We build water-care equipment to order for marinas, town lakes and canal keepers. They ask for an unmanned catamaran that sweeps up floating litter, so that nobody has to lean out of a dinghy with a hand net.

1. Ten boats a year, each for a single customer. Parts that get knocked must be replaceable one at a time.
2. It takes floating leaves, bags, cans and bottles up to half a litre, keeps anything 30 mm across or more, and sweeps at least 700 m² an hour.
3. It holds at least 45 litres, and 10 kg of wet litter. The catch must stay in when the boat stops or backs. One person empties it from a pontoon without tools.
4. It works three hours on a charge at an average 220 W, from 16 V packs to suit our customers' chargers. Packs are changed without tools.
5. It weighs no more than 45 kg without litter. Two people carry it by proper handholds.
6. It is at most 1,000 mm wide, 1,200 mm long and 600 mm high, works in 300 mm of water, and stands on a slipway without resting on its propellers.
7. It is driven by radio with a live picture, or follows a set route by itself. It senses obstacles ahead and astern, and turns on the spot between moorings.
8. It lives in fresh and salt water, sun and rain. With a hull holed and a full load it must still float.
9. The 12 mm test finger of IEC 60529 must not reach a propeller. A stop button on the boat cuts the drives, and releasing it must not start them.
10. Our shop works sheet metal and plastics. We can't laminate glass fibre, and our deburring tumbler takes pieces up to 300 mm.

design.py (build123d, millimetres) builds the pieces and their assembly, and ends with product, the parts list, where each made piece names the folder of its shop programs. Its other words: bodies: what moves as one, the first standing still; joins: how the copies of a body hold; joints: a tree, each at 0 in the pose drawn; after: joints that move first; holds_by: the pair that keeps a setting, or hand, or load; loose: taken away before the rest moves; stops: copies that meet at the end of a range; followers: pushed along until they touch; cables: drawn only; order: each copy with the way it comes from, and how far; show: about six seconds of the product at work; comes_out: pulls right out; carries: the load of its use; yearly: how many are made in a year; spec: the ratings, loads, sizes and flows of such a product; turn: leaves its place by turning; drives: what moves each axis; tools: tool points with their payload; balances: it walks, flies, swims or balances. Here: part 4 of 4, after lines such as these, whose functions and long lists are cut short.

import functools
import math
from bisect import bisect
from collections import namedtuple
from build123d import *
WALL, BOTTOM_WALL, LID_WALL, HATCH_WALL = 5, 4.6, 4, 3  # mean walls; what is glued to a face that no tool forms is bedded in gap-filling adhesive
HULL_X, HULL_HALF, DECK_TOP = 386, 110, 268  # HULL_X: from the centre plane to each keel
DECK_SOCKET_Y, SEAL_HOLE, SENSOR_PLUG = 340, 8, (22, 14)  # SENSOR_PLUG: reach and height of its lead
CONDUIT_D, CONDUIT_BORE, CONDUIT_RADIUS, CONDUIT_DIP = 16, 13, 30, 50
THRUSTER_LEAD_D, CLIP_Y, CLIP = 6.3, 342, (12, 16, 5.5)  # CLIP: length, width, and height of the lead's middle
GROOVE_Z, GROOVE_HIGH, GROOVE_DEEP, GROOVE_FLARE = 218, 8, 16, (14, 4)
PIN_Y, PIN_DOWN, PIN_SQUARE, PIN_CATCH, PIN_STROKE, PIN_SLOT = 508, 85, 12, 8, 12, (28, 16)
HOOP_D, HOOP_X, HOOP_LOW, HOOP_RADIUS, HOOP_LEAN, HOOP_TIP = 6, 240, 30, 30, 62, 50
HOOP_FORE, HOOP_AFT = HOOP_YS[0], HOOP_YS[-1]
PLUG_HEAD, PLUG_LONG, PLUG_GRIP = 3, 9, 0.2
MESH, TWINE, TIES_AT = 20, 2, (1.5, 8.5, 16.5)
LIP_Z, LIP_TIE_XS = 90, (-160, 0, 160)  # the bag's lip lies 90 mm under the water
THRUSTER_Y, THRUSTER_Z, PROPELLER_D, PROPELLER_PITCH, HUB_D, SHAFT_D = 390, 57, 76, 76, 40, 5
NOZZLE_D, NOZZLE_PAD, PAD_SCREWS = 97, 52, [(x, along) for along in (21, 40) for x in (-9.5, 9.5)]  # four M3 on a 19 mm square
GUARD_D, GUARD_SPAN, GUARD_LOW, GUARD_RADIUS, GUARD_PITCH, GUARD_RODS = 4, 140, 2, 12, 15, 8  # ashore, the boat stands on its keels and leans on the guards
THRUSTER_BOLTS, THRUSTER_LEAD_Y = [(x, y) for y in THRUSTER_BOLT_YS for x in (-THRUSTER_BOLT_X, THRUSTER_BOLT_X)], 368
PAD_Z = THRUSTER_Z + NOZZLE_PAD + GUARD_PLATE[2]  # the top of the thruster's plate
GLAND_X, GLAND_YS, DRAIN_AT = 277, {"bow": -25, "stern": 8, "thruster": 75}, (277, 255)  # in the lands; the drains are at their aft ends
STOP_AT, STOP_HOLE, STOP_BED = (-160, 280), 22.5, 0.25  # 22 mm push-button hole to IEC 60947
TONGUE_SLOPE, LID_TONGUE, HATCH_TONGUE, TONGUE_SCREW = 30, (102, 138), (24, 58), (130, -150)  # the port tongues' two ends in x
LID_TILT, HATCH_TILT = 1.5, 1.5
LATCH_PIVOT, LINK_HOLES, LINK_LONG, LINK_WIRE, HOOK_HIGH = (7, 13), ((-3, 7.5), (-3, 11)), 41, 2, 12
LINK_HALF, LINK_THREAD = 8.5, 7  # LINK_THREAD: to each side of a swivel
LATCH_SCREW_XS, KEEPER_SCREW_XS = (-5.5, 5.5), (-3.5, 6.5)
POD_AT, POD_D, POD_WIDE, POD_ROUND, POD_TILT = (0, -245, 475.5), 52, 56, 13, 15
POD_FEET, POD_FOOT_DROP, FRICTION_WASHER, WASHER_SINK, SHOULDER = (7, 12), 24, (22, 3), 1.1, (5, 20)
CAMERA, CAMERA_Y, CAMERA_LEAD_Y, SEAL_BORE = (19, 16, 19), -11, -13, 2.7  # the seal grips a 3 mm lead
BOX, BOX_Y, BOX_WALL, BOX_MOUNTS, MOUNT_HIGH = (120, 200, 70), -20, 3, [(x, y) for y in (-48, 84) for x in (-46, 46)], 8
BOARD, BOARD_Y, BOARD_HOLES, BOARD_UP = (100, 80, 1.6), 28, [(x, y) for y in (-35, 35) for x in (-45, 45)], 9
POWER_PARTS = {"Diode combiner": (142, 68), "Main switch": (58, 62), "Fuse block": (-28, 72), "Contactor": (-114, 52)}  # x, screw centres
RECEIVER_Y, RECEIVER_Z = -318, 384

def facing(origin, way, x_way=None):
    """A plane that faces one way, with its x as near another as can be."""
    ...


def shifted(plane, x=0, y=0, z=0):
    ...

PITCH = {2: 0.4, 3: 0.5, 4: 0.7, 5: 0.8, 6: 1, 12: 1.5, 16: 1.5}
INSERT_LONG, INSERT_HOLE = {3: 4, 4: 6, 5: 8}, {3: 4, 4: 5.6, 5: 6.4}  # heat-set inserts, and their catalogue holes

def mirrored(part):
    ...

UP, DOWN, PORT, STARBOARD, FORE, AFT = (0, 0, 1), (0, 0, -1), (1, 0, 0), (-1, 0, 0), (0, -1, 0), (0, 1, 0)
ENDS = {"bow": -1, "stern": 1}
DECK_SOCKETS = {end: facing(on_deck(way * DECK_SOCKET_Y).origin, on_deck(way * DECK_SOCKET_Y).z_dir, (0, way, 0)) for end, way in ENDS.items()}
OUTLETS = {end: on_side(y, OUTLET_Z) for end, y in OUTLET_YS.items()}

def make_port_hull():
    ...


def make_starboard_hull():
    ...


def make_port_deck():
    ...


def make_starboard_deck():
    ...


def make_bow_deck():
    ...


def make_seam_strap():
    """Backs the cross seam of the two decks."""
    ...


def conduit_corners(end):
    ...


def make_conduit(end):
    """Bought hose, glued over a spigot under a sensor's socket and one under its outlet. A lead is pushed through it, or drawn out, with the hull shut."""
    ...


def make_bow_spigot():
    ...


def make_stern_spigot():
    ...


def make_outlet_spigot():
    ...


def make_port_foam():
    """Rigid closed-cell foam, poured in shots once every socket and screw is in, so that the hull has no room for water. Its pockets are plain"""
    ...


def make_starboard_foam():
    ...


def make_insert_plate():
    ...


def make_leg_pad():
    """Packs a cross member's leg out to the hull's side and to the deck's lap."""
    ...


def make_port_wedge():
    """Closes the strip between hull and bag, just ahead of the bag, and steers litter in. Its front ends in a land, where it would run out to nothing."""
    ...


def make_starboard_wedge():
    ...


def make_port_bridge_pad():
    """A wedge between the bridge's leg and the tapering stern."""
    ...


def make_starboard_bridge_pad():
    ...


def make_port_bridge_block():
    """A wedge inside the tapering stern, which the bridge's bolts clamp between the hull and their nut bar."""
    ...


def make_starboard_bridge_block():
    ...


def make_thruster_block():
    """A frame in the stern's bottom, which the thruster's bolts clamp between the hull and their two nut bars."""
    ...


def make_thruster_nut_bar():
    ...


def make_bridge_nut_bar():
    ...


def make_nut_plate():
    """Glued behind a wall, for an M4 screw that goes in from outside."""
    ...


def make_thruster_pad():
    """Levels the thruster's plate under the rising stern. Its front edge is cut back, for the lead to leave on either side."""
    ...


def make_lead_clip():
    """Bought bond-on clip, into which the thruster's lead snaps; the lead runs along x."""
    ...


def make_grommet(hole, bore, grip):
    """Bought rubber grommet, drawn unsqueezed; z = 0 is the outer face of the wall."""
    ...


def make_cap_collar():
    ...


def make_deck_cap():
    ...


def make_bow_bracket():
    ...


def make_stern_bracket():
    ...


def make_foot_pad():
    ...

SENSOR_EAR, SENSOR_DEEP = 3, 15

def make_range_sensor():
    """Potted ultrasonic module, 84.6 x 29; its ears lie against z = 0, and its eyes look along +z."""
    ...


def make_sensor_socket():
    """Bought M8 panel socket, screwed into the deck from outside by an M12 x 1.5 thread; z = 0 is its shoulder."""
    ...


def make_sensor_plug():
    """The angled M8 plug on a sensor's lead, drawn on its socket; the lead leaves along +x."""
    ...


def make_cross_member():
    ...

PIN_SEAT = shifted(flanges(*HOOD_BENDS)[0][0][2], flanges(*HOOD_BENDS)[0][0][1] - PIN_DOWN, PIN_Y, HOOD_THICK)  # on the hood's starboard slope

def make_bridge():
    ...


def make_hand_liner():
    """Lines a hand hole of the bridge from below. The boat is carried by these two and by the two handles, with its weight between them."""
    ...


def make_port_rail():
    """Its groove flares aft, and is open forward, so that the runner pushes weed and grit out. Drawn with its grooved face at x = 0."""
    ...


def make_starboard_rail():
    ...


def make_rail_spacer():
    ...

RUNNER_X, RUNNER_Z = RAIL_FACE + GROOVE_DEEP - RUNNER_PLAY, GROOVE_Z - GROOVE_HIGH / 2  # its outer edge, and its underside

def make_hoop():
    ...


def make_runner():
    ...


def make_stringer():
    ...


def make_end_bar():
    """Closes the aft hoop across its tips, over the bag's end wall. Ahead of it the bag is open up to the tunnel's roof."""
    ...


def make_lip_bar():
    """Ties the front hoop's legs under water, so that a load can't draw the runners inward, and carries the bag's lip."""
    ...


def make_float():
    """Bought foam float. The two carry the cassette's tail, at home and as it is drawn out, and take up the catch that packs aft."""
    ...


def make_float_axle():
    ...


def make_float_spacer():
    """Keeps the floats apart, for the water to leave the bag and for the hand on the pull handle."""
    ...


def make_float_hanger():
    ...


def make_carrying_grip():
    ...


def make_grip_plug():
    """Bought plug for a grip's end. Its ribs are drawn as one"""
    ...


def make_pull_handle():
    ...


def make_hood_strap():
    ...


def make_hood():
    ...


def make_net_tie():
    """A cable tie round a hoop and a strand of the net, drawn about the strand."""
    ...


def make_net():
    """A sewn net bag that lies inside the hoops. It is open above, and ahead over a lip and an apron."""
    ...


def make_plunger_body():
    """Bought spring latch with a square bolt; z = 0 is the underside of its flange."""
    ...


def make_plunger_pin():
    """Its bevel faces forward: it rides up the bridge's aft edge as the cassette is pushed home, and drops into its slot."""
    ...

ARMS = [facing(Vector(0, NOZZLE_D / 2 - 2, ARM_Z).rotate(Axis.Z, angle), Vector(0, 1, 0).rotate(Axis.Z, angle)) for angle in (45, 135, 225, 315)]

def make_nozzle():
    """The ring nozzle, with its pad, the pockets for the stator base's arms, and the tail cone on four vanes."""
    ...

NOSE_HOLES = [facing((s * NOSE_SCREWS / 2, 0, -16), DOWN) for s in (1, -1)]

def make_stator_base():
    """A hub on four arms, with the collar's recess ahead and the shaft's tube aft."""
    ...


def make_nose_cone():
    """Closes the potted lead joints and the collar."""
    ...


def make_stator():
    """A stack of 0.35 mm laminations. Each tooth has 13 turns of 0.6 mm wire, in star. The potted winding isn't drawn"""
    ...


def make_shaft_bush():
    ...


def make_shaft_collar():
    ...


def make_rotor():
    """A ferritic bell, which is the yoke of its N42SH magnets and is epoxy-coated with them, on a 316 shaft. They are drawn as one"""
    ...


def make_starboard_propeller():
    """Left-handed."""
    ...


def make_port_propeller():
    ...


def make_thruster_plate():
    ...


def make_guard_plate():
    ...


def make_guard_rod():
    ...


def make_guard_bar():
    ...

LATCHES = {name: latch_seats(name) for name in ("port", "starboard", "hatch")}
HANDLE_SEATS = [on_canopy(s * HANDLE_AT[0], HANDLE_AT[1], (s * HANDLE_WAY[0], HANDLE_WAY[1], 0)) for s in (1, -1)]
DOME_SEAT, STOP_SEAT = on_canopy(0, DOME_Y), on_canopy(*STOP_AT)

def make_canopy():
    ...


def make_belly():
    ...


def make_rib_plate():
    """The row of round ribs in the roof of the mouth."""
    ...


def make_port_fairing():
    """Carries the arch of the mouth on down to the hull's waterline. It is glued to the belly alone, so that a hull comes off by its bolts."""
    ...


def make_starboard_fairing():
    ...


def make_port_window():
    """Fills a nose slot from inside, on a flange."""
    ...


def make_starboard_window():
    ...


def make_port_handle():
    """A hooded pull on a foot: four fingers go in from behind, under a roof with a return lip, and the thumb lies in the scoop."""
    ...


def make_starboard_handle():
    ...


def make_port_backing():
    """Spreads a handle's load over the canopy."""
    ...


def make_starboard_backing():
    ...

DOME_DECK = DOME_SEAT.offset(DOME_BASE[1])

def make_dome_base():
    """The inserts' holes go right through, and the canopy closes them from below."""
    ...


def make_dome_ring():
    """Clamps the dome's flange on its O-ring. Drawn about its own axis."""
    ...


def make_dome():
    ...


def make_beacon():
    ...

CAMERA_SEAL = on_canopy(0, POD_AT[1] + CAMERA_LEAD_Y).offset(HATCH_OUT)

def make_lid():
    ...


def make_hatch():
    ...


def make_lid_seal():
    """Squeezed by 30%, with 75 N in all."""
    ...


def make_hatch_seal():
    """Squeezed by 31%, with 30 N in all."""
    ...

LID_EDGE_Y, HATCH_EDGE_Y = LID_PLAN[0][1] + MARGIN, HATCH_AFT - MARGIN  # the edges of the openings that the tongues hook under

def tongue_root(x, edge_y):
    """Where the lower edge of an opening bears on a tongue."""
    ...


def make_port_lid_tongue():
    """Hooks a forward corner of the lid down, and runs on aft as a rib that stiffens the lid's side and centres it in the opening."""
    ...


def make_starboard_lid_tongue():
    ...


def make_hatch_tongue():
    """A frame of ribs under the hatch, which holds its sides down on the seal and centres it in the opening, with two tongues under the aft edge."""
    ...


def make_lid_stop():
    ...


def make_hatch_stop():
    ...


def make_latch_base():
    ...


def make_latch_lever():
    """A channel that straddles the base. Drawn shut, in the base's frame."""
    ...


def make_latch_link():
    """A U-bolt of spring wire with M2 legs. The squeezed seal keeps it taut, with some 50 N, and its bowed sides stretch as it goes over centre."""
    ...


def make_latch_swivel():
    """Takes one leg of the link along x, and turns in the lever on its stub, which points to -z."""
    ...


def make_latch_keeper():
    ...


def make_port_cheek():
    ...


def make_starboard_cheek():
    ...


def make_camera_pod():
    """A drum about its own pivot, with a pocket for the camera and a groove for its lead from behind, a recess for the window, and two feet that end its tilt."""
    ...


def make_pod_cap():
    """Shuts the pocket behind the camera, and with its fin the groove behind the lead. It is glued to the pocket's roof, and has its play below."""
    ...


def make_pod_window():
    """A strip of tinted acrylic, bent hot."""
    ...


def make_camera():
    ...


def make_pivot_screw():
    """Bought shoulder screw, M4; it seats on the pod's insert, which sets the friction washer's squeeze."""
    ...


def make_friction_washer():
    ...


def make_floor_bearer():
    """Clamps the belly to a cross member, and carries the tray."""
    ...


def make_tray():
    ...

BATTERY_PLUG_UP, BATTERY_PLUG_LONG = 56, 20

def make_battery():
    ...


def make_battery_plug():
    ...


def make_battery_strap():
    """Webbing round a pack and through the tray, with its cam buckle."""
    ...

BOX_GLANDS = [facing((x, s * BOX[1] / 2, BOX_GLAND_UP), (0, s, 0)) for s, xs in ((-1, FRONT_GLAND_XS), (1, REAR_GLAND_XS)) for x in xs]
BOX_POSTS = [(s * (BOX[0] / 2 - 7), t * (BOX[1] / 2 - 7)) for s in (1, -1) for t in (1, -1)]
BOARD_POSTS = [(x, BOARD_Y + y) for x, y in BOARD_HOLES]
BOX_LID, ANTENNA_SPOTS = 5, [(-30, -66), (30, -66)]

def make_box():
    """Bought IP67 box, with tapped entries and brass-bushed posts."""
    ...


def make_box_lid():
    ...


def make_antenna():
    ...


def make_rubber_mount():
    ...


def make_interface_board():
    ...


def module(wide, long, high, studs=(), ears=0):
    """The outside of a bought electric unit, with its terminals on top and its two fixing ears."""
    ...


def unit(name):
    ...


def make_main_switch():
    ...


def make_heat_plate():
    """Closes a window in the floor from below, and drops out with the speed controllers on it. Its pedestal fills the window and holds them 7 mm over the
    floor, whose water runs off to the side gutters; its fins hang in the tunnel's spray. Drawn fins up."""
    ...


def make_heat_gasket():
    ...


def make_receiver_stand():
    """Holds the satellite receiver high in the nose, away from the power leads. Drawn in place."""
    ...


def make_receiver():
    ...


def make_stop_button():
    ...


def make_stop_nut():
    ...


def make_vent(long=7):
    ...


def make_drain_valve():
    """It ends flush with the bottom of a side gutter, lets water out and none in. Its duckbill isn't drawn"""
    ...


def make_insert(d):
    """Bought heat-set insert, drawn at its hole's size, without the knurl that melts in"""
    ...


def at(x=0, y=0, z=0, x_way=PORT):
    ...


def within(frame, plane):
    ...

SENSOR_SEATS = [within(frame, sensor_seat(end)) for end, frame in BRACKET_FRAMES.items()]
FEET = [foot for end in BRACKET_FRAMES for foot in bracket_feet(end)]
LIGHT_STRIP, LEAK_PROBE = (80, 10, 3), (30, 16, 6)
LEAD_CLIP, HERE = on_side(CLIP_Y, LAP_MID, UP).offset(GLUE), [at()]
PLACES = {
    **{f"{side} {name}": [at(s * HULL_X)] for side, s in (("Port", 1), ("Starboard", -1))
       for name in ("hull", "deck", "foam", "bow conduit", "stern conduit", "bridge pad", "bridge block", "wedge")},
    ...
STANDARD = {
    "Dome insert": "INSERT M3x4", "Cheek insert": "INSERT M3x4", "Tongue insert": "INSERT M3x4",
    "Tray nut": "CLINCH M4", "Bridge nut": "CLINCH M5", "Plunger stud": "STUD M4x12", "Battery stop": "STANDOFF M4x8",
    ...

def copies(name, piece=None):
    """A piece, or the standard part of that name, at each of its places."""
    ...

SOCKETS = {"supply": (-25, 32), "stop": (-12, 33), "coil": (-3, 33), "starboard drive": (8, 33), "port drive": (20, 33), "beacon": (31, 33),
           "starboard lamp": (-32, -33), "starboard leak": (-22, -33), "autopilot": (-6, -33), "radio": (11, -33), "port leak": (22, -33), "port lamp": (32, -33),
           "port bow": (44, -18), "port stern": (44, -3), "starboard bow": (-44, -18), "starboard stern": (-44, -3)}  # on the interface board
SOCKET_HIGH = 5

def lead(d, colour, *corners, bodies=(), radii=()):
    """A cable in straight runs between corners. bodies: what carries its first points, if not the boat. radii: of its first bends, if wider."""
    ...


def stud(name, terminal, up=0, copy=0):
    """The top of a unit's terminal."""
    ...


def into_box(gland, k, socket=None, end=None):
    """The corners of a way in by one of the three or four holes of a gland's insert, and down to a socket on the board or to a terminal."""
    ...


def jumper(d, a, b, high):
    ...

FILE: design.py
def side_leads(s):
    """The leads of one side; s is 1 to port."""
    side, copy, gland = ("port", 0, 2) if s > 0 else ("starboard", 1, 0)
    body_at, hull = (lambda x, y, z: Vector(s * x, y, z)), (lambda point: Vector(s * (HULL_X + point.X), point.Y, point.Z))
    leads = []
    for k, end in enumerate(ENDS):
        back, socket = (within(at(s * HULL_X), plane) for plane in (SENSOR_SEATS[k].offset(-SENSOR_DEEP), DECK_SOCKETS[end]))
        plug, out, y = shifted(socket, SENSOR_PLUG[0], 0, SENSOR_PLUG[1]), hull(OUTLETS[end].offset(13).origin), GLAND_YS[end]
        leads.append(lead(3, "black", back.origin, back.offset(-12).origin, (back.origin + plug.origin) / 2 - (s * 14, 0, 0), shifted(plug, 12).origin,
                          plug.origin))
        leads.append(lead(3, "black", socket.offset(-WALL).origin, *map(hull, conduit_corners(end)[1:3]), out, body_at(GLAND_X, y, out.Z),
                          body_at(GLAND_X, y, 292), body_at(208, y - 30, 322 + 5 * k), body_at(208, -156, 340 + 5 * k), body_at(90, -180, 350 + 4 * k),
                          *into_box(gland, k + 1, f"{side} {end}"), radii=[CONDUIT_RADIUS] * 2))
    # The thruster's own potted lead runs over its plate, up the hull's inner side and forward between rail and deck, with no joint under water
    clip, motor, y = LEAD_CLIP.offset(CLIP[2]), stud("Speed controller", "motor", copy=copy), GLAND_YS["thruster"]
    low, high = (hull(shifted(clip, (z - clip.origin.Z) / clip.x_dir.Z).origin) for z in (PAD_Z + THRUSTER_LEAD_D / 2 + 0.2, GROOVE_Z + 4))
    leads.append(lead(THRUSTER_LEAD_D, "black", body_at(HULL_X, THRUSTER_LEAD_Y, THRUSTER_Z + 19), body_at(HULL_X, THRUSTER_LEAD_Y, low.Z), low, high,
                      body_at(GLAND_X, y, high.Z), body_at(GLAND_X, y, 302), body_at(212, 125, 312), body_at(212, 228, 312), body_at(110, 244, motor.Z + 24),
                      motor + (0, 0, 24), motor))
    probe = PLACES["Leak probe"][copy].offset(LEAK_PROBE[2])
    leads.append(lead(2.5, "black", probe.origin, probe.offset(22).origin, body_at(240, 190, 284), body_at(240, -110, 284), body_at(190, -150, 310),
                      body_at(40, -190, 340), *into_box(1, 2 - s, f"{side} leak")))
    lamp = PLACES["Light strip"][copy].offset(LIGHT_STRIP[2])
    leads.append(lead(3, "black", lamp.origin, lamp.offset(20).origin, body_at(56, -250, 362), *into_box(gland, 0, f"{side} lamp")))
    signal = stud("Speed controller", "signal", copy=copy)
    leads.append(lead(2.5, "grey", signal, (signal.X, signal.Y, 352), (14 + 5 * s, 160, 353), *into_box(4, 1 + copy, f"{side} drive")))
    leads.append(lead(4.5, "red", stud("Contactor", "out", 2.3), (-104, 213 + 3 * s, 343), (-60 + 60 * (s > 0), 214 + 3 * s, 336),
                      stud("Speed controller", "plus", 2.3, copy)))
    leads.append(lead(4.5, "black", stud("Fuse block", side, 2.3), (-20 + 8 * s, 206, 333), stud("Speed controller", "minus", 2.3, copy)))
    return leads


def link(a, b, *between):
    return lead(4.5, "red", stud(*a, 2.3), *between, stud(*b, 2.3))


PLUGS = [plane.offset(BATTERY_PLUG_LONG).origin for plane in PLACES["Battery plug"]]
CAMERA_LEAD = Vector(0, POD_AT[1] + CAMERA_Y, POD_AT[2] - CAMERA[2] / 2)
CABLES = [
    *side_leads(1), *side_leads(-1),
    lead(4, "red", PLUGS[0] + (5, 0, 0), PLUGS[0] + (5, 18, 0), stud("Diode combiner", "port")),
    lead(4, "black", PLUGS[0] - (5, 0, 0), PLUGS[0] + (-5, 45, 0), stud("Diode combiner", "minus")),
    lead(4, "red", PLUGS[1] + (5, 0, 0), PLUGS[1] + (5, 20, 0), (95, 145, PLUGS[1].Z), stud("Diode combiner", "starboard")),
    lead(4, "black", PLUGS[1] - (5, 0, 0), PLUGS[1] + (-5, 26, 0), (85, 151, PLUGS[1].Z), stud("Diode combiner", "minus")),
    link(("Diode combiner", "plus"), ("Main switch", "in"), (112, 176, 327.3), (94, 176, 337.3)),
    link(("Main switch", "out"), ("Fuse block", "in")),
    link(("Fuse block", "drives"), ("Contactor", "in"), (-66, 176, 333.3), (-86, 176, 343.3)),
    lead(4.5, "black", stud("Diode combiner", "minus", 2.3), (98, 204, 328), (8, 204, 333), stud("Fuse block", "minus", 2.3)),
    lead(4, "black", stud("Fuse block", "board", 2), (-26, 142, 336), *into_box(3, 2, "supply")),
    lead(3, "grey", stud("Contactor", "coil", 1.5), (-90, 136, 345), (-40, 130, 350), *into_box(3, 1, "coil")),
    lead(3, "black", STOP_SEAT.offset(STOP_BED - 30).origin, STOP_SEAT.offset(-42).origin, (-105, 240, 312), (-88, 228, 352), (-50, 140, 353),
         *into_box(3, 0, "stop")),
    lead(3, "black", DOME_DECK.origin, DOME_DECK.offset(-28).origin, (2, 235, 352), (8, 165, 354), *into_box(4, 0, "beacon")),
    lead(3, "black", CAMERA_LEAD, CAMERA_SEAL.offset(5).origin, CAMERA_SEAL.offset(-60).origin, (70, -225, 325), (10, -200, 325),
         *into_box(1, 2, end=stud("Radio", "camera")), bodies=("pod", "hatch", "hatch")),  # with slack, for the hatch to come off
    lead(3, "black", (0, RECEIVER_Y + 27, RECEIVER_Z + 5), (0, RECEIVER_Y + 50, RECEIVER_Z + 5), (-8, -210, 356),
         *into_box(1, 0, end=stud("Autopilot", "receiver"))),
    *(jumper(2.5, stud(name, terminal), PLACES["Interface board"][0].from_local_coords((*SOCKETS[name.lower()], BOARD[2] + SOCKET_HIGH)), 349)
      for name, terminal in (("Autopilot", "board"), ("Radio", "supply"))),
    jumper(2.5, stud("Autopilot", "radio"), stud("Radio", "autopilot"), 349),
    *(lead(1.5, "black", stud("Radio", terminal), stud("Radio", terminal, 9), plane.offset(-17).origin, plane.offset(-9).origin)
      for terminal, plane in zip(("left", "right"), PLACES["Antenna"])),
]


if __name__ == "__main__":
    assembly = Compound(children=[
        *copies("Port hull", make_port_hull()),  # Port hull
        *copies("Starboard hull", make_starboard_hull()),  # Starboard hull
        *copies("Port deck", make_port_deck()),  # Port deck
        *copies("Starboard deck", make_starboard_deck()),  # Starboard deck
        *copies("Bow deck", make_bow_deck()),  # Bow deck
        *copies("Seam strap", make_seam_strap()),  # Seam strap
        *copies("Port foam", make_port_foam()),  # Port foam
        *copies("Starboard foam", make_starboard_foam()),  # Starboard foam
        *copies("Port bow conduit", make_conduit("bow")),  # Port bow conduit
        *copies("Port stern conduit", make_conduit("stern")),  # Port stern conduit
        *copies("Starboard bow conduit", mirrored(make_conduit("bow"))),  # Starboard bow conduit
        *copies("Starboard stern conduit", mirrored(make_conduit("stern"))),  # Starboard stern conduit
        *copies("Bow spigot", make_bow_spigot()),  # Bow spigot
        *copies("Stern spigot", make_stern_spigot()),  # Stern spigot
        *copies("Outlet spigot", make_outlet_spigot()),  # Outlet spigot
        *copies("Insert plate", make_insert_plate()),  # Insert plate
        *copies("Leg pad", make_leg_pad()),  # Leg pad
        *copies("Port wedge", make_port_wedge()),  # Port wedge
        *copies("Starboard wedge", make_starboard_wedge()),  # Starboard wedge
        *copies("Port bridge pad", make_port_bridge_pad()),  # Port bridge pad
        *copies("Starboard bridge pad", make_starboard_bridge_pad()),  # Starboard bridge pad
        *copies("Port bridge block", make_port_bridge_block()),  # Port bridge block
        *copies("Starboard bridge block", make_starboard_bridge_block()),  # Starboard bridge block
        *copies("Thruster block", make_thruster_block()),  # Thruster block
        *copies("Thruster pad", make_thruster_pad()),  # Thruster pad
        *copies("Thruster nut bar", make_thruster_nut_bar()),  # Thruster nut bar
        *copies("Bridge nut bar", make_bridge_nut_bar()),  # Bridge nut bar
        *copies("Nut plate", make_nut_plate()),  # Nut plate
        *copies("Lead clip", make_lead_clip()),  # Lead clip
        *copies("Outlet seal", make_grommet(SEAL_HOLE, SEAL_BORE, WALL)),  # Outlet seal
        *copies("Sensor socket", make_sensor_socket()),  # Sensor socket
        *copies("Sensor plug", make_sensor_plug()),  # Sensor plug
        *copies("Cap collar", make_cap_collar()),  # Cap collar
        *copies("Deck cap", make_deck_cap()),  # Deck cap
        *copies("Bow bracket", make_bow_bracket()),  # Bow bracket
        *copies("Stern bracket", make_stern_bracket()),  # Stern bracket
        *copies("Foot pad", make_foot_pad()),  # Foot pad
        *copies("Range sensor", make_range_sensor()),  # Range sensor
        *copies("Cross member", make_cross_member()),  # Cross member
        *copies("Bridge", make_bridge()),  # Bridge
        *copies("Hand liner", make_hand_liner()),  # Hand liner
        *copies("Port rail", make_port_rail()),  # Port rail
        *copies("Starboard rail", make_starboard_rail()),  # Starboard rail
        *copies("Rail spacer", make_rail_spacer()),  # Rail spacer
        *copies("Stop button", make_stop_button()),  # Stop button
        *copies("Stop nut", make_stop_nut()),  # Stop nut
        *copies("Hoop", make_hoop()),  # Hoop
        *copies("Runner", make_runner()),  # Runner
        *copies("Stringer", make_stringer()),  # Stringer
        *copies("End bar", make_end_bar()),  # End bar
        *copies("Lip bar", make_lip_bar()),  # Lip bar
        *copies("Float hanger", make_float_hanger()),  # Float hanger
        *copies("Float axle", make_float_axle()),  # Float axle
        *copies("Float spacer", make_float_spacer()),  # Float spacer
        *copies("Float", make_float()),  # Float
        *copies("Carrying grip", make_carrying_grip()),  # Carrying grip
        *copies("Grip plug", make_grip_plug()),  # Grip plug
        *copies("Pull handle", make_pull_handle()),  # Pull handle
        *copies("Hood strap", make_hood_strap()),  # Hood strap
        *copies("Hood", make_hood()),  # Hood
        *copies("Net", make_net()),  # Net
        *copies("Net tie", make_net_tie()),  # Net tie
        *copies("Plunger body", make_plunger_body()),  # Plunger body
        *copies("Plunger pin", make_plunger_pin()),  # Plunger pin
        *copies("Nozzle", make_nozzle()),  # Nozzle
        *copies("Stator base", make_stator_base()),  # Stator base
        *copies("Nose cone", make_nose_cone()),  # Nose cone
        *copies("Stator", make_stator()),  # Stator
        *copies("Shaft bush", make_shaft_bush()),  # Shaft bush
        *copies("Shaft collar", make_shaft_collar()),  # Shaft collar
        *copies("Rotor", make_rotor()),  # Rotor
        *copies("Port propeller", make_port_propeller()),  # Port propeller
        *copies("Starboard propeller", make_starboard_propeller()),  # Starboard propeller
        *copies("Thruster plate", make_thruster_plate()),  # Thruster plate
        *copies("Guard plate", make_guard_plate()),  # Guard plate
        *copies("Guard bar", make_guard_bar()),  # Guard bar
        *copies("Guard rod", make_guard_rod()),  # Guard rod
        *copies("Belly", make_belly()),  # Belly
        *copies("Canopy", make_canopy()),  # Canopy
        *copies("Rib plate", make_rib_plate()),  # Rib plate
        *copies("Port fairing", make_port_fairing()),  # Port fairing
        *copies("Starboard fairing", make_starboard_fairing()),  # Starboard fairing
        *copies("Port window", make_port_window()),  # Port window
        *copies("Starboard window", make_starboard_window()),  # Starboard window
        *copies("Light strip", module(*LIGHT_STRIP)),  # Light strip
        *copies("Port handle", make_port_handle()),  # Port handle
        *copies("Starboard handle", make_starboard_handle()),  # Starboard handle
        *copies("Port backing", make_port_backing()),  # Port backing
        *copies("Starboard backing", make_starboard_backing()),  # Starboard backing
        *copies("Dome base", make_dome_base()),  # Dome base
        *copies("Beacon", make_beacon()),  # Beacon
        *copies("Dome", make_dome()),  # Dome
        *copies("Dome ring", make_dome_ring()),  # Dome ring
        *copies("Lid", make_lid()),  # Lid
        *copies("Hatch", make_hatch()),  # Hatch
        *copies("Lid seal", make_lid_seal()),  # Lid seal
        *copies("Hatch seal", make_hatch_seal()),  # Hatch seal
        *copies("Port lid tongue", make_port_lid_tongue()),  # Port lid tongue
        *copies("Starboard lid tongue", make_starboard_lid_tongue()),  # Starboard lid tongue
        *copies("Hatch tongue", make_hatch_tongue()),  # Hatch tongue
        *copies("Lid stop", make_lid_stop()),  # Lid stop
        *copies("Hatch stop", make_hatch_stop()),  # Hatch stop
        *copies("Latch base", make_latch_base()),  # Latch base
        *copies("Latch lever", make_latch_lever()),  # Latch lever
        *copies("Latch link", make_latch_link()),  # Latch link
        *copies("Latch swivel", make_latch_swivel()),  # Latch swivel
        *copies("Latch keeper", make_latch_keeper()),  # Latch keeper
        *copies("Port cheek", make_port_cheek()),  # Port cheek
        *copies("Starboard cheek", make_starboard_cheek()),  # Starboard cheek
        *copies("Camera pod", make_camera_pod()),  # Camera pod
        *copies("Pod cap", make_pod_cap()),  # Pod cap
        *copies("Pod window", make_pod_window()),  # Pod window
        *copies("Camera", make_camera()),  # Camera
        *copies("Camera seal", make_grommet(SEAL_HOLE, SEAL_BORE, HATCH_WALL)),  # Camera seal
        *copies("Friction washer", make_friction_washer()),  # Friction washer
        *copies("Floor bearer", make_floor_bearer()),  # Floor bearer
        *copies("Tray", make_tray()),  # Tray
        *copies("Battery", make_battery()),  # Battery
        *copies("Battery plug", make_battery_plug()),  # Battery plug
        *copies("Battery strap", make_battery_strap()),  # Battery strap
        *copies("Diode combiner", unit("Diode combiner")),  # Diode combiner
        *copies("Main switch", make_main_switch()),  # Main switch
        *copies("Fuse block", unit("Fuse block")),  # Fuse block
        *copies("Contactor", unit("Contactor")),  # Contactor
        *copies("Rubber mount", make_rubber_mount()),  # Rubber mount
        *copies("Box", make_box()),  # Box
        *copies("Box lid", make_box_lid()),  # Box lid
        *copies("Antenna", make_antenna()),  # Antenna
        *copies("Interface board", make_interface_board()),  # Interface board
        *copies("Autopilot", unit("Autopilot")),  # Autopilot
        *copies("Radio", unit("Radio")),  # Radio
        *copies("Heat gasket", make_heat_gasket()),  # Heat gasket
        *copies("Heat plate", make_heat_plate()),  # Heat plate
        *copies("Speed controller", unit("Speed controller")),  # Speed controller
        *copies("Receiver stand", make_receiver_stand()),  # Receiver stand
        *copies("Receiver", make_receiver()),  # Receiver
        *copies("Leak probe", module(*LEAK_PROBE)),  # Leak probe
        *copies("Vent", make_vent()),  # Vent
        *copies("Drain valve", make_drain_valve()),  # Drain valve
        *copies("Handle insert", make_insert(5)),  # Handle insert
        *copies("Pod insert", make_insert(4)),  # Pod insert
        *copies("Dome insert"),  # Dome insert
        *copies("Tongue insert"),  # Tongue insert
        *copies("Tongue screw"),  # Tongue screw
        *copies("Cheek insert"),  # Cheek insert
        *copies("Tray nut"),  # Tray nut
        *copies("Bridge nut"),  # Bridge nut
        *copies("Plunger stud"),  # Plunger stud
        *copies("Plunger nut"),  # Plunger nut
        *copies("Guard stud"),  # Guard stud
        *copies("Guard nut"),  # Guard nut
        *copies("Latch nut"),  # Latch nut
        *copies("Battery stop"),  # Battery stop
        *copies("Sensor nut"),  # Sensor nut
        *copies("Tray washer"),  # Tray washer
        *copies("Mount seal"),  # Mount seal
        *copies("Heat seal"),  # Heat seal
        *copies("Floor gland"),  # Floor gland
        *copies("Box gland"),  # Box gland
        *copies("Dome seal"),  # Dome seal
        *copies("Leg bolt"),  # Leg bolt
        *copies("Bridge bolt"),  # Bridge bolt
        *copies("Thruster bolt"),  # Thruster bolt
        *copies("Rail screw"),  # Rail screw
        *copies("Spacer screw"),  # Spacer screw
        *copies("Foot screw"),  # Foot screw
        *copies("Sensor screw"),  # Sensor screw
        *copies("Hood screw"),  # Hood screw
        *copies("Axle screw"),  # Axle screw
        *copies("Arm screw"),  # Arm screw
        *copies("Nose screw"),  # Nose screw
        *copies("Pad screw"),  # Pad screw
        *copies("Handle screw"),  # Handle screw
        *copies("Dome screw"),  # Dome screw
        *copies("Latch screw"),  # Latch screw
        *copies("Keeper screw"),  # Keeper screw
        *copies("Cheek screw"),  # Cheek screw
        *copies("Pivot screw", make_pivot_screw()),  # Pivot screw
        *copies("Bearer screw"),  # Bearer screw
        *copies("Tray screw"),  # Tray screw
        *copies("Unit screw"),  # Unit screw
        *copies("Mount screw"),  # Mount screw
        *copies("Board screw"),  # Board screw
        *copies("Box screw"),  # Box screw
        *copies("Heat screw"),  # Heat screw
    ])


def named(*names):
    """The copies of pieces. A name in lower case stands for the port and the starboard piece."""
    names = [full for name in names for full in ([f"Port {name}", f"Starboard {name}"] if name.islower() else [name])]
    return [f"{name}-{k + 1}" for name in names for k in range(len(PLACES[name]))]


def share(name, k, of=2):
    """The k-th of so many equal lots of a piece's copies."""
    lot = len(named(name)) // of
    return named(name)[k * lot:(k + 1) * lot]


def joined(how, names, hosts):
    """Joins each of the copies of some pieces to its own one of the hosts."""
    hosts = named(hosts) if isinstance(hosts, str) else hosts
    return [[copy, hosts[k * len(hosts) // len(named(name))], how] for name in names.split(", ") for k, copy in enumerate(named(name))]


def all_joined(how, hosts):
    return [join for names, host in hosts.items() for join in joined(how, names, host)]


def put(what, way=None, travel=40, then=None):
    """One step for each copy: it comes in against that way, or along its own axis; then: a move before that one."""
    steps = []
    for copy in named(what) if isinstance(what, str) else what:
        name, _, number = copy.rpartition("-")
        along = Vector(way) if isinstance(way, (tuple, Vector)) else PLACES[name][int(number) - 1].z_dir * (way or 1)
        steps.append({"put": [copy], **({"path": [list(along * travel), list(then)]} if then else {"from": list(along), "travel": travel})})
    return steps


def aside(name, steps, way, travel, **more):
    return [{"group": name, "steps": steps}, {"put": [f"@{name}"], "from": list(way), "travel": travel, **more}]


THRUSTER_PARTS = ("Nozzle", "Stator base", "Nose cone", "Stator", "Shaft bush", "Shaft collar", "Rotor", "propeller")


FOOT_NUTS, HEAT_NUTS = named("Nut plate")[:2 * len(FEET)], named("Nut plate")[2 * len(FEET):]


def conduit_steps(k, end):
    """A hose with a spigot glued into each end."""
    n = 2 * k + (end == "stern")
    return aside(f"{end} conduit {k + 1}", [*put(share(f"{end} conduit", k)), *put(share(f"{end.title()} spigot", k), DECK_SOCKETS[end].z_dir),
                                            *put(share("Outlet spigot", n, 4), PLACES["Outlet seal"][n].z_dir)], DOWN, 80)


def deck_steps(k):
    """The two decks are joined first, and get their nut plates and both conduits while they are open from below. k is 0 to port."""
    lot = lambda name: share(name, k)
    return aside(f"deck {k + 1}", [*put(lot("deck"), UP), *put(lot("Seam strap"), DOWN, 80), *put(lot("Bow deck"), UP, 100), *put(FOOT_NUTS[4 * k:4 * k + 4], DOWN),
                                   *conduit_steps(k, "bow"), *conduit_steps(k, "stern"), *put(lot("Outlet seal")), *put(lot("Cap collar"))], UP, 150)


def bracket_steps(k, end):
    """All from outside, so that a knocked bracket, a sensor or its socket can be changed."""
    lot = lambda name: share(name, 2 * k + (end == "stern"), 4)
    return [*put(lot("Sensor socket")), *put(lot("Foot pad")), *put(share(f"{end.title()} bracket", k), UP, 60), *put(lot("Foot screw")),
            *put(lot("Range sensor"), -1, 4, (120, 0, 0)), *put(lot("Sensor screw")), *put(lot("Sensor nut"), 1, 10),
            *put(lot("Sensor plug"), 1, 6.5, (80, 0, 0))]


def hull_steps(k):
    lot, inboard = (lambda name: share(name, k)), (STARBOARD, PORT)[k]
    thruster = [{"put": [copy for name in THRUSTER_PARTS for copy in lot(name)]}, *put(lot("Arm screw")), *put(lot("Nose screw")),
                *aside(f"thruster plate {k + 1}", put(lot("Thruster plate")) + put(lot("Guard stud"), -1), UP, 40), *put(lot("Pad screw"))]
    guard = [*put(lot("Guard plate")), *put(lot("Guard rod"), DOWN), *put(lot("Guard bar")[:GUARD_RODS], STARBOARD), *put(lot("Guard bar")[GUARD_RODS:], PORT)]
    return [*put(lot("hull") + lot("Insert plate") + lot("Thruster block") + lot("Thruster nut bar") + lot("bridge block") + lot("Bridge nut bar"), UP, 100),
            *deck_steps(k), *bracket_steps(k, "stern"), *bracket_steps(k, "bow"), *put(lot("Leg pad") + lot("bridge pad") + lot("wedge"), inboard), *put(lot("Lead clip")),
            *put(lot("Thruster pad"), DOWN), *aside(f"thruster {k + 1}", thruster, DOWN, 150), *put(lot("Thruster bolt"), travel=150),
            *aside(f"guard {k + 1}", guard, DOWN, 150), *put(lot("Guard nut"), travel=150)]


def latch_step(k):
    return [{"put": [named("Latch base")[k], named("Latch lever")[k]], "from": list(PLACES["Latch base"][k].z_dir), "travel": 40},
            *put(share("Latch screw", k, 3)), *put(share("Latch swivel", k, 3), travel=10)]


def link_steps(k):
    """With its cover on, a link goes through its swivels and into the hook, and is drawn up and locked by its nuts."""
    nuts, latch = share("Latch nut", k, 3), list(LATCHES.values())[k]
    return [*aside(f"link {k + 1}", put(share("Latch link", k, 3)) + put(nuts[:2], -1, 20), latch.link.x_dir, 40),
            *put(nuts[2:], 1, LINK_THREAD - 1, latch.base.z_dir * 30)]


def handle_steps(k):
    way = HANDLE_SEATS[k].z_dir
    return [*aside(f"handle {k + 1}", put(share("handle", k)) + put(share("Handle insert", k)), way, 60), *put(share("backing", k), -way),
            *put(share("Handle screw", k))]


LID_WAY, HATCH_WAY = (Vector(0, s * math.cos(math.radians(TONGUE_SLOPE)), math.sin(math.radians(TONGUE_SLOPE))) for s in (1, -1))
CASSETTE = ("Hoop", "Runner", "Stringer", "End bar", "Lip bar", "Carrying grip", "Grip plug", "Pull handle", "Hood strap", "Hood", "Hood screw", "Net", "Net tie",
            "Float hanger", "Float axle", "Float spacer", "Float", "Axle screw", "Plunger stud", "Plunger nut", "Plunger body")
LATCH_OPEN, LINK_OPEN, CASSETTE_TRAVEL = 90, 150, 680

# A cover is tilted about its tongues until its stop is out of the opening, and then drawn off along them
LID_TURN = {"at": list(tongue_root(LID_TONGUE[1], LID_EDGE_Y)), "axis": list(PORT), "angle": LID_TILT}
HATCH_TURN = {"at": list(tongue_root(HATCH_TONGUE[1], HATCH_EDGE_Y)), "axis": list(STARBOARD), "angle": HATCH_TILT}
POD_STEPS = [*put("Camera pod"), *put("Pod insert"), *put("Camera", AFT), *put("Pod cap", AFT), *put("Pod window", FORE), *put("Friction washer")]
ORDER = [
    *hull_steps(0), *put("Cross member", STARBOARD), *put(share("Leg bolt", 0)),
    *aside("starboard hull", hull_steps(1), STARBOARD, 100), *put(share("Leg bolt", 1)),
    *aside("bridge", put("Bridge") + put("Bridge nut") + put("Hand liner", DOWN), UP, 160), *put("Bridge bolt", travel=60),
    # Every hole in the hulls is now stopped by its socket, screw or bolt, and the foam is poured
    *({"put": [copy], "in_place": "poured"} for copy in named("foam")), *put("Deck cap"),
    *put("Rail spacer", -1), *put("Port rail", STARBOARD), *put("Starboard rail", PORT), *put("Rail screw"), *put("Spacer screw"),
    # The hulls' leads are threaded through the floor glands as the belly is lowered
    *aside("belly", [*put("Belly"), *put("Rib plate", DOWN, 100), *put("fairing", DOWN, 100), *put(HEAT_NUTS), *put("Vent"), *put("Drain valve"),
                     *put("Floor gland"), *put("Receiver stand", travel=80)], UP, 150),
    *put("Floor bearer"), *put("Bearer screw"), *put("Receiver"), *put("Leak probe"),
    # The straps are threaded through the tray on the bench, and lie open until the packs are in
    *aside("tray", [*put("Tray"), *put("Tray nut"), *put("Battery stop", DOWN), {"put": named("Battery strap"), "in_place": "threaded"}, *put("Rubber mount"),
                    *(step for name in POWER_PARTS for step in put(name)), *put("Unit screw")], UP, 100), *put("Tray washer"), *put("Tray screw"),
    *aside("canopy", [*put("Canopy"), *handle_steps(0), *handle_steps(1),
                      *(step for k in (0, 1) for step in put(share("window", k), PLACES["Light strip"][k].z_dir)), *put("Light strip"),
                      *aside("dome base", put("Dome base") + put("Dome insert"), DOME_DECK.z_dir, 40), *put("Beacon"), *put("Dome seal"), *put("Dome"),
                      *put("Dome ring", travel=50), *put("Dome screw"), *put("Stop button"), *put("Stop nut"),
                      *put("Lid seal"), *put("Hatch seal"), *(step for k in range(len(LATCHES)) for step in latch_step(k))], UP, 200),
    # The speed controllers go in from the tunnel, and the box and the packs through the lid's opening, as they do in service
    *aside("heat plate", put("Heat plate") + put("Heat gasket") + put("Speed controller"), DOWN, 50), *put("Heat seal"), *put("Heat screw"),
    *aside("box", [*put("Box"), *put("Box gland"), *put("Interface board", travel=80), *put("Board screw", travel=80), *put("Autopilot", travel=80),
                   *put("Radio", travel=80)], UP, 160),
    *put("Mount seal", travel=160), *put("Mount screw", travel=160), *aside("box lid", put("Box lid") + put("Antenna"), UP, 100), *put("Box screw", travel=100),
    *put("Battery", travel=160), *put("Battery plug", travel=12, then=(0, 0, 100)),
    *aside("lid", [*put("Lid"),
                   *(step for k in (0, 1) for step in aside(f"lid tongue {k + 1}", put(share("lid tongue", k) + share("Tongue insert", k)), DOWN, 60)),
                   *put("Tongue screw"), *put("Lid stop", DOWN), *put(named("Latch keeper")[:2] + named("Keeper screw")[:4])], LID_WAY, 250, turn=LID_TURN),
    *aside("hatch", [*put("Hatch"), *put("Hatch tongue", DOWN), *put("Hatch stop", DOWN), *put(named("Latch keeper")[2:] + named("Keeper screw")[4:]),
                     *put("Camera seal"),
                     *(step for k in (0, 1) for step in aside(f"cheek {k + 1}", put(share("cheek", k)) + put(share("Cheek insert", k)), UP, 60)),
                     *put("Cheek screw"), *aside("pod", POD_STEPS, UP, 60), *put("Pivot screw")], HATCH_WAY, 200, turn=HATCH_TURN),
    *(step for k in range(len(LATCHES)) for step in link_steps(k)),
    *aside("cassette", [*put(named("Runner")[:1]), *put("Hoop", STARBOARD), *put(named("Runner")[1:], STARBOARD), *put(named("Stringer")[::2], UP),
                        *put(named("Stringer")[1::2], DOWN), *put("End bar", UP), *put("Lip bar", FORE), *put("Float hanger", DOWN, 80),
                        *put("Carrying grip", DOWN), *put("Hood strap", UP, 120), *put("Pull handle", DOWN),
                        *put("Grip plug", travel=PLUG_LONG + 1, then=(0, 0, 60)),
                        *aside("floats", put("Float axle") + put("Float spacer", travel=300) + put("Float", travel=200), DOWN, 250), *put("Axle screw"),
                        *({"put": named(name), "in_place": "tied"} for name in ("Net", "Net tie")),
                        *aside("hood", put("Hood") + put("Plunger stud", -1), UP, 120), *put("Hood screw")], AFT, 760),
    {"put": named("Plunger body", "Plunger pin"), "from": list(PIN_SEAT.z_dir), "travel": 30}, *put("Plunger nut"),
]

WHITE, WHITE_PAINT, BLACK, STEEL = "#f4f2ec plastic", "#f4f2ec paint", "black plastic", "stainless steel"


def made(names, material, finish, **more):
    names = [full for name in names.split(", ") for full in ([f"Port {name}", f"Starboard {name}"] if name.islower() else [name])]
    return {name: {"folder": name.lower().replace(" ", "_"), "material": material, "finish": finish, **more} for name in names}


def bought(name, material, finish, grams, *threads, **more):
    return {"bought": name, "material": material, "finish": finish, "grams": grams, **({"threads": list(threads)} if threads else {}), **more}


def thread(plane, d, depth, male=False, pitch=None):
    """A thread that runs from a plane against its normal."""
    return {"male": male, "d": d, "pitch": pitch or PITCH[d], "from": list(plane.origin), "to": list(plane.offset(-depth).origin)}


THRUSTER_UNIT = "flooded brushless thruster 16 V 24 A 390 W, 76 mm propeller"
LATCH = "adjustable over-centre draw latch with U-bolt, stainless"
PLUNGER_UNIT, CAP = "spring latch with bevelled 12 mm square bolt", "deck filler cap 44 mm with collar"
ENCLOSURE, STOP = "IP67 polycarbonate box 200 x 120 x 75", "emergency stop button 22 mm, IP67, NC 24 V 3 A"

product = {
    "name": "Unmanned litter-collecting catamaran",
    "yearly": 10,
    "pieces": {
        **made("hull, deck, Bow deck, Belly, Canopy, Lid, Hatch", "ASA", WHITE),
        **made("Insert plate, Thruster nut bar, Bridge nut bar, Nut plate, Cross member, Hoop, Runner, Stringer, End bar, Lip bar, Carrying grip, Pull handle, "
               "Float hanger, Float axle, Hood strap, Thruster plate, Guard plate, Guard rod, Guard bar", "stainless steel 316", STEEL),
        **made("Seam strap, Leg pad, bridge pad, bridge block, Thruster block, Thruster pad, wedge, backing, lid tongue, Hatch tongue, Lid stop, Hatch stop, "
               "Bow spigot, Stern spigot, Outlet spigot, Receiver stand", "PA12", WHITE),
        **made("Rib plate, fairing, cheek, Camera pod, Pod cap, Dome base", "PA12", WHITE_PAINT),
        **made("handle, Hand liner, Rail spacer, Float spacer, Dome ring", "PA12", BLACK),
        **made("window", "resin", "#1c1c22 plastic"),  # these and the next are tinted, and let light through
        **made("Pod window", "acrylic", "#1c1c22 plastic"),
        **made("Bow bracket, Stern bracket", "aluminium 5052-H32", "#e0262c paint"),
        **made("Bridge, Hood", "aluminium 5052-H32", "#2c3440 paint"),
        **made("Tray", "aluminium 5052-H32", "aluminium"),
        **made("Floor bearer, Heat plate", "aluminium 6061-T6", "aluminium"),
        **made("rail", "HDPE", BLACK),
        **made("Foot pad, Heat gasket", "rubber EPDM", "black rubber"),
        **made("Friction washer", "foam", "black rubber"),
        **made("Interface board", "FR4", "green plastic"),
        **{name: {"bought": size, **({"finish": STEEL} if size.startswith(("ISO", "CLINCH", "STANDOFF", "STUD")) else {})} for name, size in STANDARD.items()},
        "Foot screw": {"bought": STANDARD["Foot screw"], "finish": "#e0262c paint"},
        **{name: bought(f"heat-set insert M{d} x {INSERT_LONG[d]}, for a {INSERT_HOLE[d]} hole", "brass C360", "brass", grams, thread(at(), d, INSERT_LONG[d]))
           for name, d, grams in (("Handle insert", 5, 1), ("Pod insert", 4, 0.7))},
        "Nozzle": bought(THRUSTER_UNIT, "PC", BLACK, 120, *(thread(facing((x, NOZZLE_PAD, along), AFT), 3, 8) for x, along in PAD_SCREWS)),
        "Stator base": bought(THRUSTER_UNIT, "PC", BLACK, 25, *(thread(arm.offset(-2.5), 3, 6.2) for arm in ARMS),
                              *(thread(hole.offset(-16), 3, 9.5) for hole in NOSE_HOLES)),
        "Nose cone": bought(THRUSTER_UNIT, "PC", BLACK, 40),
        "Stator": bought(THRUSTER_UNIT, "electrical steel M270-35A", "dark green paint", 51),
        "Shaft bush": bought(THRUSTER_UNIT, "acetal (POM)", "grey plastic", 0.4),
        "Shaft collar": bought(THRUSTER_UNIT, "stainless steel 316", STEEL, 4),
        "Rotor": bought(THRUSTER_UNIT, "stainless steel 430", STEEL, 65),
        "Port propeller": bought(THRUSTER_UNIT, "PC", "#1d4f9c plastic", 13),
        "Starboard propeller": bought(THRUSTER_UNIT, "PC", "#1d4f9c plastic", 13),
        **{f"{side} foam": bought(f"resin for rigid closed-cell buoyancy foam, 35 kg/m3, {side.lower()} hull's charge", "rigid polyurethane", "grey plastic", 1030)
           for side in ("Port", "Starboard")},
        **{f"{side} {end} conduit": bought(f"PVC hose 16 x 13, {side.lower()} {end} length", "PVC", "grey plastic", 35, flexible=True)
           for side in ("Port", "Starboard") for end in ENDS},
        "Outlet seal": bought("cable seal grommet 8 x 3, for 5 mm walls", "rubber EPDM", "black rubber", 0.5),
        "Lead clip": bought("bond-on clip for a 6 mm cable", "PA6", WHITE, 0.7),
        "Sensor socket": bought("M8 panel socket, 4-pole, IP67, front mounting, with lead", "stainless steel 316", STEEL, 8, thread(at(z=8), 8, 6, True, 1),
                                thread(at(), 12, WALL, True)),
        "Sensor plug": bought("M8 angled plug, 4-pole, IP67", "TPE", BLACK, 5, thread(at(z=8), 8, 6, False, 1)),
        "Camera seal": bought("cable seal grommet 8 x 3, for 3 mm walls", "rubber EPDM", "black rubber", 0.4),
        "Cap collar": bought(CAP, "ABS", "#e0262c plastic", 9),
        "Deck cap": bought(CAP, "ABS", WHITE, 18),
        "Range sensor": bought("waterproof ultrasonic range sensor 5 V 8 mA", "ABS", BLACK, 40),
        "Stop button": bought(STOP, "PA6", "red plastic", 40, thread(at(), 22, 14, True, 1)),
        "Stop nut": bought(STOP, "PA6", BLACK, 2, thread(at(z=5), 22, 5, False, 1)),
        "Net": bought("knotless polyethylene net bag 475 x 520 x 230, with lip and floating apron", "HDPE", BLACK, 215, flexible=True),
        "Float": bought("closed-cell polyethylene foam float 180 x 190, 40 kg/m3, for a 10 mm rod", "foam", "black rubber", 190),
        "Net tie": bought("cable tie 3.6 x 100, UV-stable", "PA6", BLACK, 0.12, flexible=True),
        "Grip plug": bought("ribbed end plug for 19 x 1.5 tube", "TPE", BLACK, 1.5),
        "Plunger body": bought(PLUNGER_UNIT, "stainless steel 316", STEEL, 45),
        "Plunger pin": bought(PLUNGER_UNIT, "stainless steel 316", BLACK, 28),
        "Light strip": bought("LED light strip 12 V 1 W", "PC", WHITE, 5),
        "Beacon": bought("LED beacon 12 V 2 W", "PC", "#20242c plastic", 60),
        "Dome": bought("flanged acrylic dome 78 mm", "acrylic", "clear", 26),
        "Lid seal": bought("self-adhesive hollow D-section seal 10 x 8, soft EPDM sponge, lid length", "foam", "black rubber", 14),
        "Hatch seal": bought("self-adhesive hollow D-section seal 10 x 8, soft EPDM sponge, hatch length", "foam", "black rubber", 6),
        "Latch base": bought(LATCH, "stainless steel 316", STEEL, 14, *(thread(facing((x, 0, 0), DOWN), 3, 6) for x in LATCH_SCREW_XS)),
        "Latch lever": bought(LATCH, "stainless steel 316", STEEL, 9),
        "Latch link": bought(LATCH, "stainless spring steel 301", STEEL, 2.8,
                             *(thread(facing((-LINK_THREAD, s * LINK_HALF, 0), STARBOARD), LINK_WIRE, 2 * LINK_THREAD, True) for s in (1, -1)), flexible=True),
        "Latch swivel": bought(LATCH, "stainless steel 316", STEEL, 0.8),
        "Latch keeper": bought("hook keeper for a draw latch", "stainless steel 316", STEEL, 16,
                               *(thread(facing((x, 0, 0), DOWN), 3, 6) for x in KEEPER_SCREW_XS)),
        "Pivot screw": bought("shoulder screw 5 x 20, M4", "stainless steel 316", STEEL, 5.5, thread(at(z=-SHOULDER[1]), 4, INSERT_LONG[4], True)),
        "Camera": bought("waterproof video camera module 19 mm, 12 V 1.2 W", "ABS", BLACK, 9),
        "Battery": bought("LiFePO4 battery pack 16 V 24 Ah 40 A, with protection board, thermistor and fuse", "ABS", "#23324a plastic", 4000),
        "Battery plug": bought("keyed battery plug 60 A", "PA6", "yellow plastic", 15),
        "Battery strap": bought("25 mm webbing strap with cam buckle", "fabric", "black fabric", 30, flexible=True),
        "Diode combiner": bought("ideal-diode battery combiner 30 V 60 A", "aluminium 6061-T6", "aluminium", 90),
        "Main switch": bought("battery main switch 48 V 100 A", "PA6", "red plastic", 130),
        "Fuse block": bought("fuse block 32 V with minus bar: 60 A drives, 5 A board", "PA6", BLACK, 110),
        "Contactor": bought("sealed contactor 32 V 80 A, coil 12 V 2 W", "PA6", BLACK, 120),
        "Speed controller": bought("potted marine brushless speed controller 26 V 30 A, reversing, IP67", "aluminium 6061-T6", "#1d4f9c paint", 45),
        "Rubber mount": bought("rubber mount 13 x 8, M4", "rubber NR", "black rubber", 4, thread(at(), 4, 5, True), thread(at(z=MOUNT_HIGH), 4, 4.8)),
        "Box": bought(ENCLOSURE, "PC", "light grey plastic", 290, *(thread(plane, 16, 2 * BOX_WALL) for plane in BOX_GLANDS),
                      *(thread(at(x, y, BOARD_UP), 3, 6) for x, y in BOARD_POSTS),
                      *(thread(at(x, y, BOX[2]), 4, 10) for x, y in BOX_POSTS)),
        "Box lid": bought("gasketed lid for the IP67 box", "PC", "light grey plastic", 130,
                          *(thread(at(x, y, BOX_LID), 6.35, BOX_LID, False, 0.7) for x, y in ANTENNA_SPOTS)),
        "Antenna": bought("stub antenna 2.4 GHz, SMA bulkhead", "TPE", BLACK, 8, thread(at(), 6.35, 9, True, 0.7)),
        "Autopilot": bought("autopilot with inertial unit, 5 V 2 W", "ABS", BLACK, 45),
        "Radio": bought("control, telemetry and video radio 2.4 GHz, 12 V 3.5 W", "aluminium 6061-T6", "dark grey paint", 70),
        "Receiver": bought("satellite receiver with compass, 5 V 0.5 W", "ABS", BLACK, 35),
        "Leak probe": bought("leak probe 5 V", "ABS", "blue plastic", 4),
        "Vent": bought("membrane vent M12 x 1.5, IP67", "PA6", BLACK, 3, thread(at(), 12, 7, True)),
        "Drain valve": bought("one-way drain plug M12 x 1.5", "PA6", WHITE, 3, thread(at(), 12, WALL, True)),
    },
    "bodies": {
        "boat": named("Port hull"),
        **{f"{side} propeller": share("propeller", k) + share("Rotor", k) + share("Shaft collar", k) for k, side in enumerate(("port", "starboard"))},
        "cassette": named(*CASSETTE),
        "lock pin": named("Plunger pin"),
        "lid": named("Lid", "Lid stop", "lid tongue", "Tongue insert", "Tongue screw") + named("Latch keeper")[:2] + named("Keeper screw")[:4],
        "hatch": named("Hatch", "Hatch stop", "Hatch tongue", "Camera seal", "cheek", "Cheek insert",
                       "Cheek screw") + named("Latch keeper")[2:] + named("Keeper screw")[4:],
        "pod": named("Camera pod", "Pod cap", "Pod window", "Camera", "Pod insert", "Friction washer", "Pivot screw"),
        **{f"{name} lever": [copy] for name, copy in zip(LATCHES, named("Latch lever"))},
        **{f"{name} link": [copy for part in ("link", "swivel", "nut") for copy in share(f"Latch {part}", k, 3)] for k, name in enumerate(LATCHES)},
    },
    "joins": [
        # Structural adhesive
        *joined("glue", "deck, Bow deck, Insert plate, Leg pad, bridge block, Thruster block, Thruster pad, wedge", "hull"),
        *joined("glue", "Seam strap, Stern spigot, Outlet spigot, bridge pad, Cap collar, Lead clip", "deck"),
        *joined("glue", "Seam strap, Bow spigot", "Bow deck"),
        *all_joined("glue", {"Bow spigot": "bow conduit", "Stern spigot": "stern conduit",
                             "Outlet spigot": [copy for k in (0, 1) for end in ENDS for copy in share(f"{end} conduit", k)]}),
        *([nut, host, "glue"] for nut, host in zip(named("Nut plate"), [*(copy for k in (0, 1) for name in ("Bow deck", "deck") for copy in 2 * share(name, k)),
                                                                        *named("Belly") * len(HEAT_NUTS)])),
        *all_joined("glue", {"Canopy, Rib plate, fairing, Receiver stand": "Belly", "window, Dome base": "Canopy", "lid tongue, Lid stop": "Lid",
                             "Hatch tongue, Hatch stop": "Hatch", "Camera, Pod cap, Pod window": "Camera pod", "Thruster nut bar": "Thruster block",
                             "Bridge nut bar": "bridge block", "Hand liner": "Bridge"}),
        *joined("glue", "foam", "hull"),  # it sticks to the shells as it sets
        # Sealant, under the screwed fittings and round the screws that pass a wet wall
        *all_joined("glue", {"handle, Latch base, Latch screw": "Canopy", "Latch keeper, Keeper screw": named("Lid", "Lid", "Hatch"), "Tongue screw": "Lid",
                             "cheek, Cheek screw": "Hatch", "Floor bearer": "Belly", "Bearer screw": "Floor bearer", "Leg bolt": "Insert plate",
                             "Thruster bolt": [bar for k in (0, 1) for bar in 2 * share("Thruster nut bar", k)[::-1]], "Bridge bolt": "Bridge nut bar"}),
        # Adhesive tape, which peels off in service; under the speed controllers it conducts heat
        *all_joined("glue", {"Lid seal, Hatch seal": "Canopy", "Leak probe": "Belly", "Light strip": "window", "Beacon": "Dome base",
                             "Friction washer": "Camera pod",
                             "Speed controller": "Heat plate", "Autopilot, Radio": "Box", "Receiver": "Receiver stand"}),
        # The inserts are knurled and melted in
        *all_joined("press", {"Handle insert": "handle", "Pod insert": "Camera pod", "Dome insert": "Dome base", "Cheek insert": "cheek",
                              "Tongue insert": "lid tongue"}),
        *all_joined("press", {"Tray nut, Battery stop": "Tray", "Bridge nut": "Bridge", "Plunger stud": "Hood", "Guard stud": "Thruster plate"}),  # self-clinching
        *joined("press", "Grip plug", "Carrying grip"),
        *joined("press", "Battery plug", "Battery"),  # its two sprung contacts hold it
        *joined("tie", "Battery strap", "Battery"),  # buckled, through the tray's slots
        *joined("weld", "Guard rod, Guard bar", "Guard plate"),
        *joined("weld", "Guard bar", [share("Guard rod", k)[i] for k in (0, 1) for i in (0, -1)]),
        *([a, b, "weld"] for hosts, names in (("Hoop", ("Runner", "Stringer")), ("Hood strap", ("Runner",))) for a in named(hosts) for b in named(*names)),
        *([stringer, bar, "weld"] for stringer in named("Stringer")[::2] for bar in named("End bar")),
        *all_joined("weld", {"Carrying grip": named("Stringer")[::2], "Pull handle": named("Hood strap")[-1:], "Lip bar": named("Hoop")[:1]}),
        *joined("weld", "Float hanger", "Runner"), *joined("weld", "Float hanger", named("Hoop")[-1:]),
        # Cable ties, each round a strand of the net and a hoop or the lip bar
        *([tie, rod, "tie"] for tie, rod in zip(named("Net tie"), sorted(named("Hoop") * 2 * len(TIES_AT)) + named("Lip bar") * len(LIP_TIE_XS))),
    ],
    "joints": [
        *({"name": f"{side} propeller", "type": "hinge", "on": "boat", "moves": f"{side} propeller", "at": [s * HULL_X, THRUSTER_Y, THRUSTER_Z],
           "axis": list(AFT)} for side, s in (("port", 1), ("starboard", -1))),
        {"name": "cassette", "type": "slide", "on": "boat", "moves": "cassette", "at": [RUNNER_X, 0, GROOVE_Z], "axis": list(AFT),
         "range": [0, CASSETTE_TRAVEL], "comes_out": True, "after": {"lock pin": PIN_STROKE}},
        {"name": "lock pin", "type": "slide", "on": "cassette", "moves": "lock pin", "at": list(PIN_SEAT.origin), "axis": list(PIN_SEAT.z_dir),
         "range": [0, PIN_STROKE], "holds_by": ["Plunger body-1", "Plunger pin-1"]},
        *({"name": f"{name} latch", "type": "hinge", "on": "boat", "moves": f"{name} lever",
           "at": list(shifted(latch.base, LATCH_PIVOT[0], 0, LATCH_PIVOT[1]).origin), "axis": list(latch.base.y_dir), "range": [0, LATCH_OPEN],
           "holds_by": [f"Latch link-{k}", f"Latch keeper-{k}"]}
          for k, (name, latch) in enumerate(LATCHES.items(), 1)),
        *({"name": f"{name} link", "type": "hinge", "on": f"{name} lever", "moves": f"{name} link", "at": list(latch.link.origin),
           "axis": list(-latch.base.y_dir), "range": [0, LINK_OPEN], "after": {f"{name} latch": LATCH_OPEN}} for name, latch in LATCHES.items()),
        *({"name": name, "type": "turn-slide", "on": "boat", "moves": name, "at": turn["at"], "axis": list(way), "about": turn["axis"], "loose": True,
           "range": {"slide": [0, travel], "turn": [0, turn["angle"]]},
           "after": {**{f"{latch} {part}": to for part, to in (("latch", LATCH_OPEN), ("link", LINK_OPEN)) for latch in latches}, f"{name}.turn": turn["angle"]}}
          for name, turn, way, travel, latches in (("lid", LID_TURN, LID_WAY, 200, ("port", "starboard")), ("hatch", HATCH_TURN, HATCH_WAY, 60, ("hatch",)))),
        {"name": "camera tilt", "type": "hinge", "on": "hatch", "moves": "pod", "at": list(POD_AT), "axis": list(PORT), "range": [-POD_TILT, POD_TILT],
         "holds_by": ["Friction washer-1", "Port cheek-1"]},
    ],
    "followers": [{"joint": f"{name} link", "between": [f"Latch link-{k}", f"Latch keeper-{k}", "Hatch-1" if name == "hatch" else "Lid-1", "Canopy-1"],
                   "toward": -1} for k, name in enumerate(LATCHES, 1)],
    "stops": [{"joint": "cassette", "at": 0, "between": ["Runner-1", "Port rail-1"]},
              *({"joint": "camera tilt", "at": s * POD_TILT, "between": ["Camera pod-1", "Hatch-1"]} for s in (1, -1))],
    "drives": [{"joint": f"{side} propeller", "by": [f"Stator-{k + 1}", f"Rotor-{k + 1}"], "rated": 0.5, "peak": 0.9, "speed": 3500 * 6}
               for k, side in enumerate(("port", "starboard"))],
    "tools": [{"on": "Net-1", "at": [0, (HOOP_FORE + HOOP_AFT) / 2, HOOP_LOW], "payload_kg": 10}],
    "balances": True,  # it floats
    # Rails. 16 V, 48 A lasting, 60 A peak: two packs, each by its keyed plug and 2 x 4 mm2 -> diode combiner -> main switch -> fuse block, in 6 mm2.
    #   Drives, 60 A fuse: contactor -> two 30 A speed controllers in 6 mm2 -> the thruster's own three-core lead, by a floor gland -> thruster, 24 A,
    #   sensorless, no brake. The controllers' leads are 100 mm longer than drawn, for the heat plate to drop
    #   Board, 5 A fuse: interface board, which makes 12 V 1.6 A from 9 to 36 V (the packs give 12.5 to 18), and 5 V 1 A.
    # 12 V, 0.9 A: radio, which feeds the camera and both antennas; beacon and two light strips on MOSFET outputs; the contactor's coil, through the stop
    #   button's NC contact and two MOSFETs in series. The stop button cuts both drives, and clears a flip-flop that holds one of these MOSFETs off:
    #   releasing it starts nothing, until the operator arms the boat anew by radio. Radio and autopilot stay live, and are told of the stop.
    # 5 V: microcontroller, with two leak probes and, by their deck sockets, conduits and floor glands, four range sensors on its inputs; autopilot,
    #   which feeds the satellite receiver, and whose throttle signals cross the board to the speed controllers.
    # A lead to a sensor, lamp, thruster or unit has several cores and is drawn as one, and the plugs on the board and the units are left out
    "cables": CABLES,
    "order": ORDER,
    "show": [{"light": True, "seconds": 0.3},
             {"move": {"port propeller": -1440, "starboard propeller": 1440, "camera tilt": POD_TILT}, "seconds": 2, "steady": True},
             {"move": {"port propeller": -2160, "starboard propeller": 720, "camera tilt": 0}, "seconds": 1, "steady": True},
             {"move": {"lock pin": PIN_STROKE}, "seconds": 0.3}, {"move": {"cassette": 420}, "seconds": 1.2},
             {"move": {"cassette": 0}, "seconds": 1.2}, {"move": {"lock pin": 0}, "seconds": 0.3}],
    "carries": [{"on": named("Hoop"), "newtons": 100}],
    "spec": {"grams": 45000, "size": [1000, None, None], "volts": 16, "watts": 220, "run_hours": 3},
}
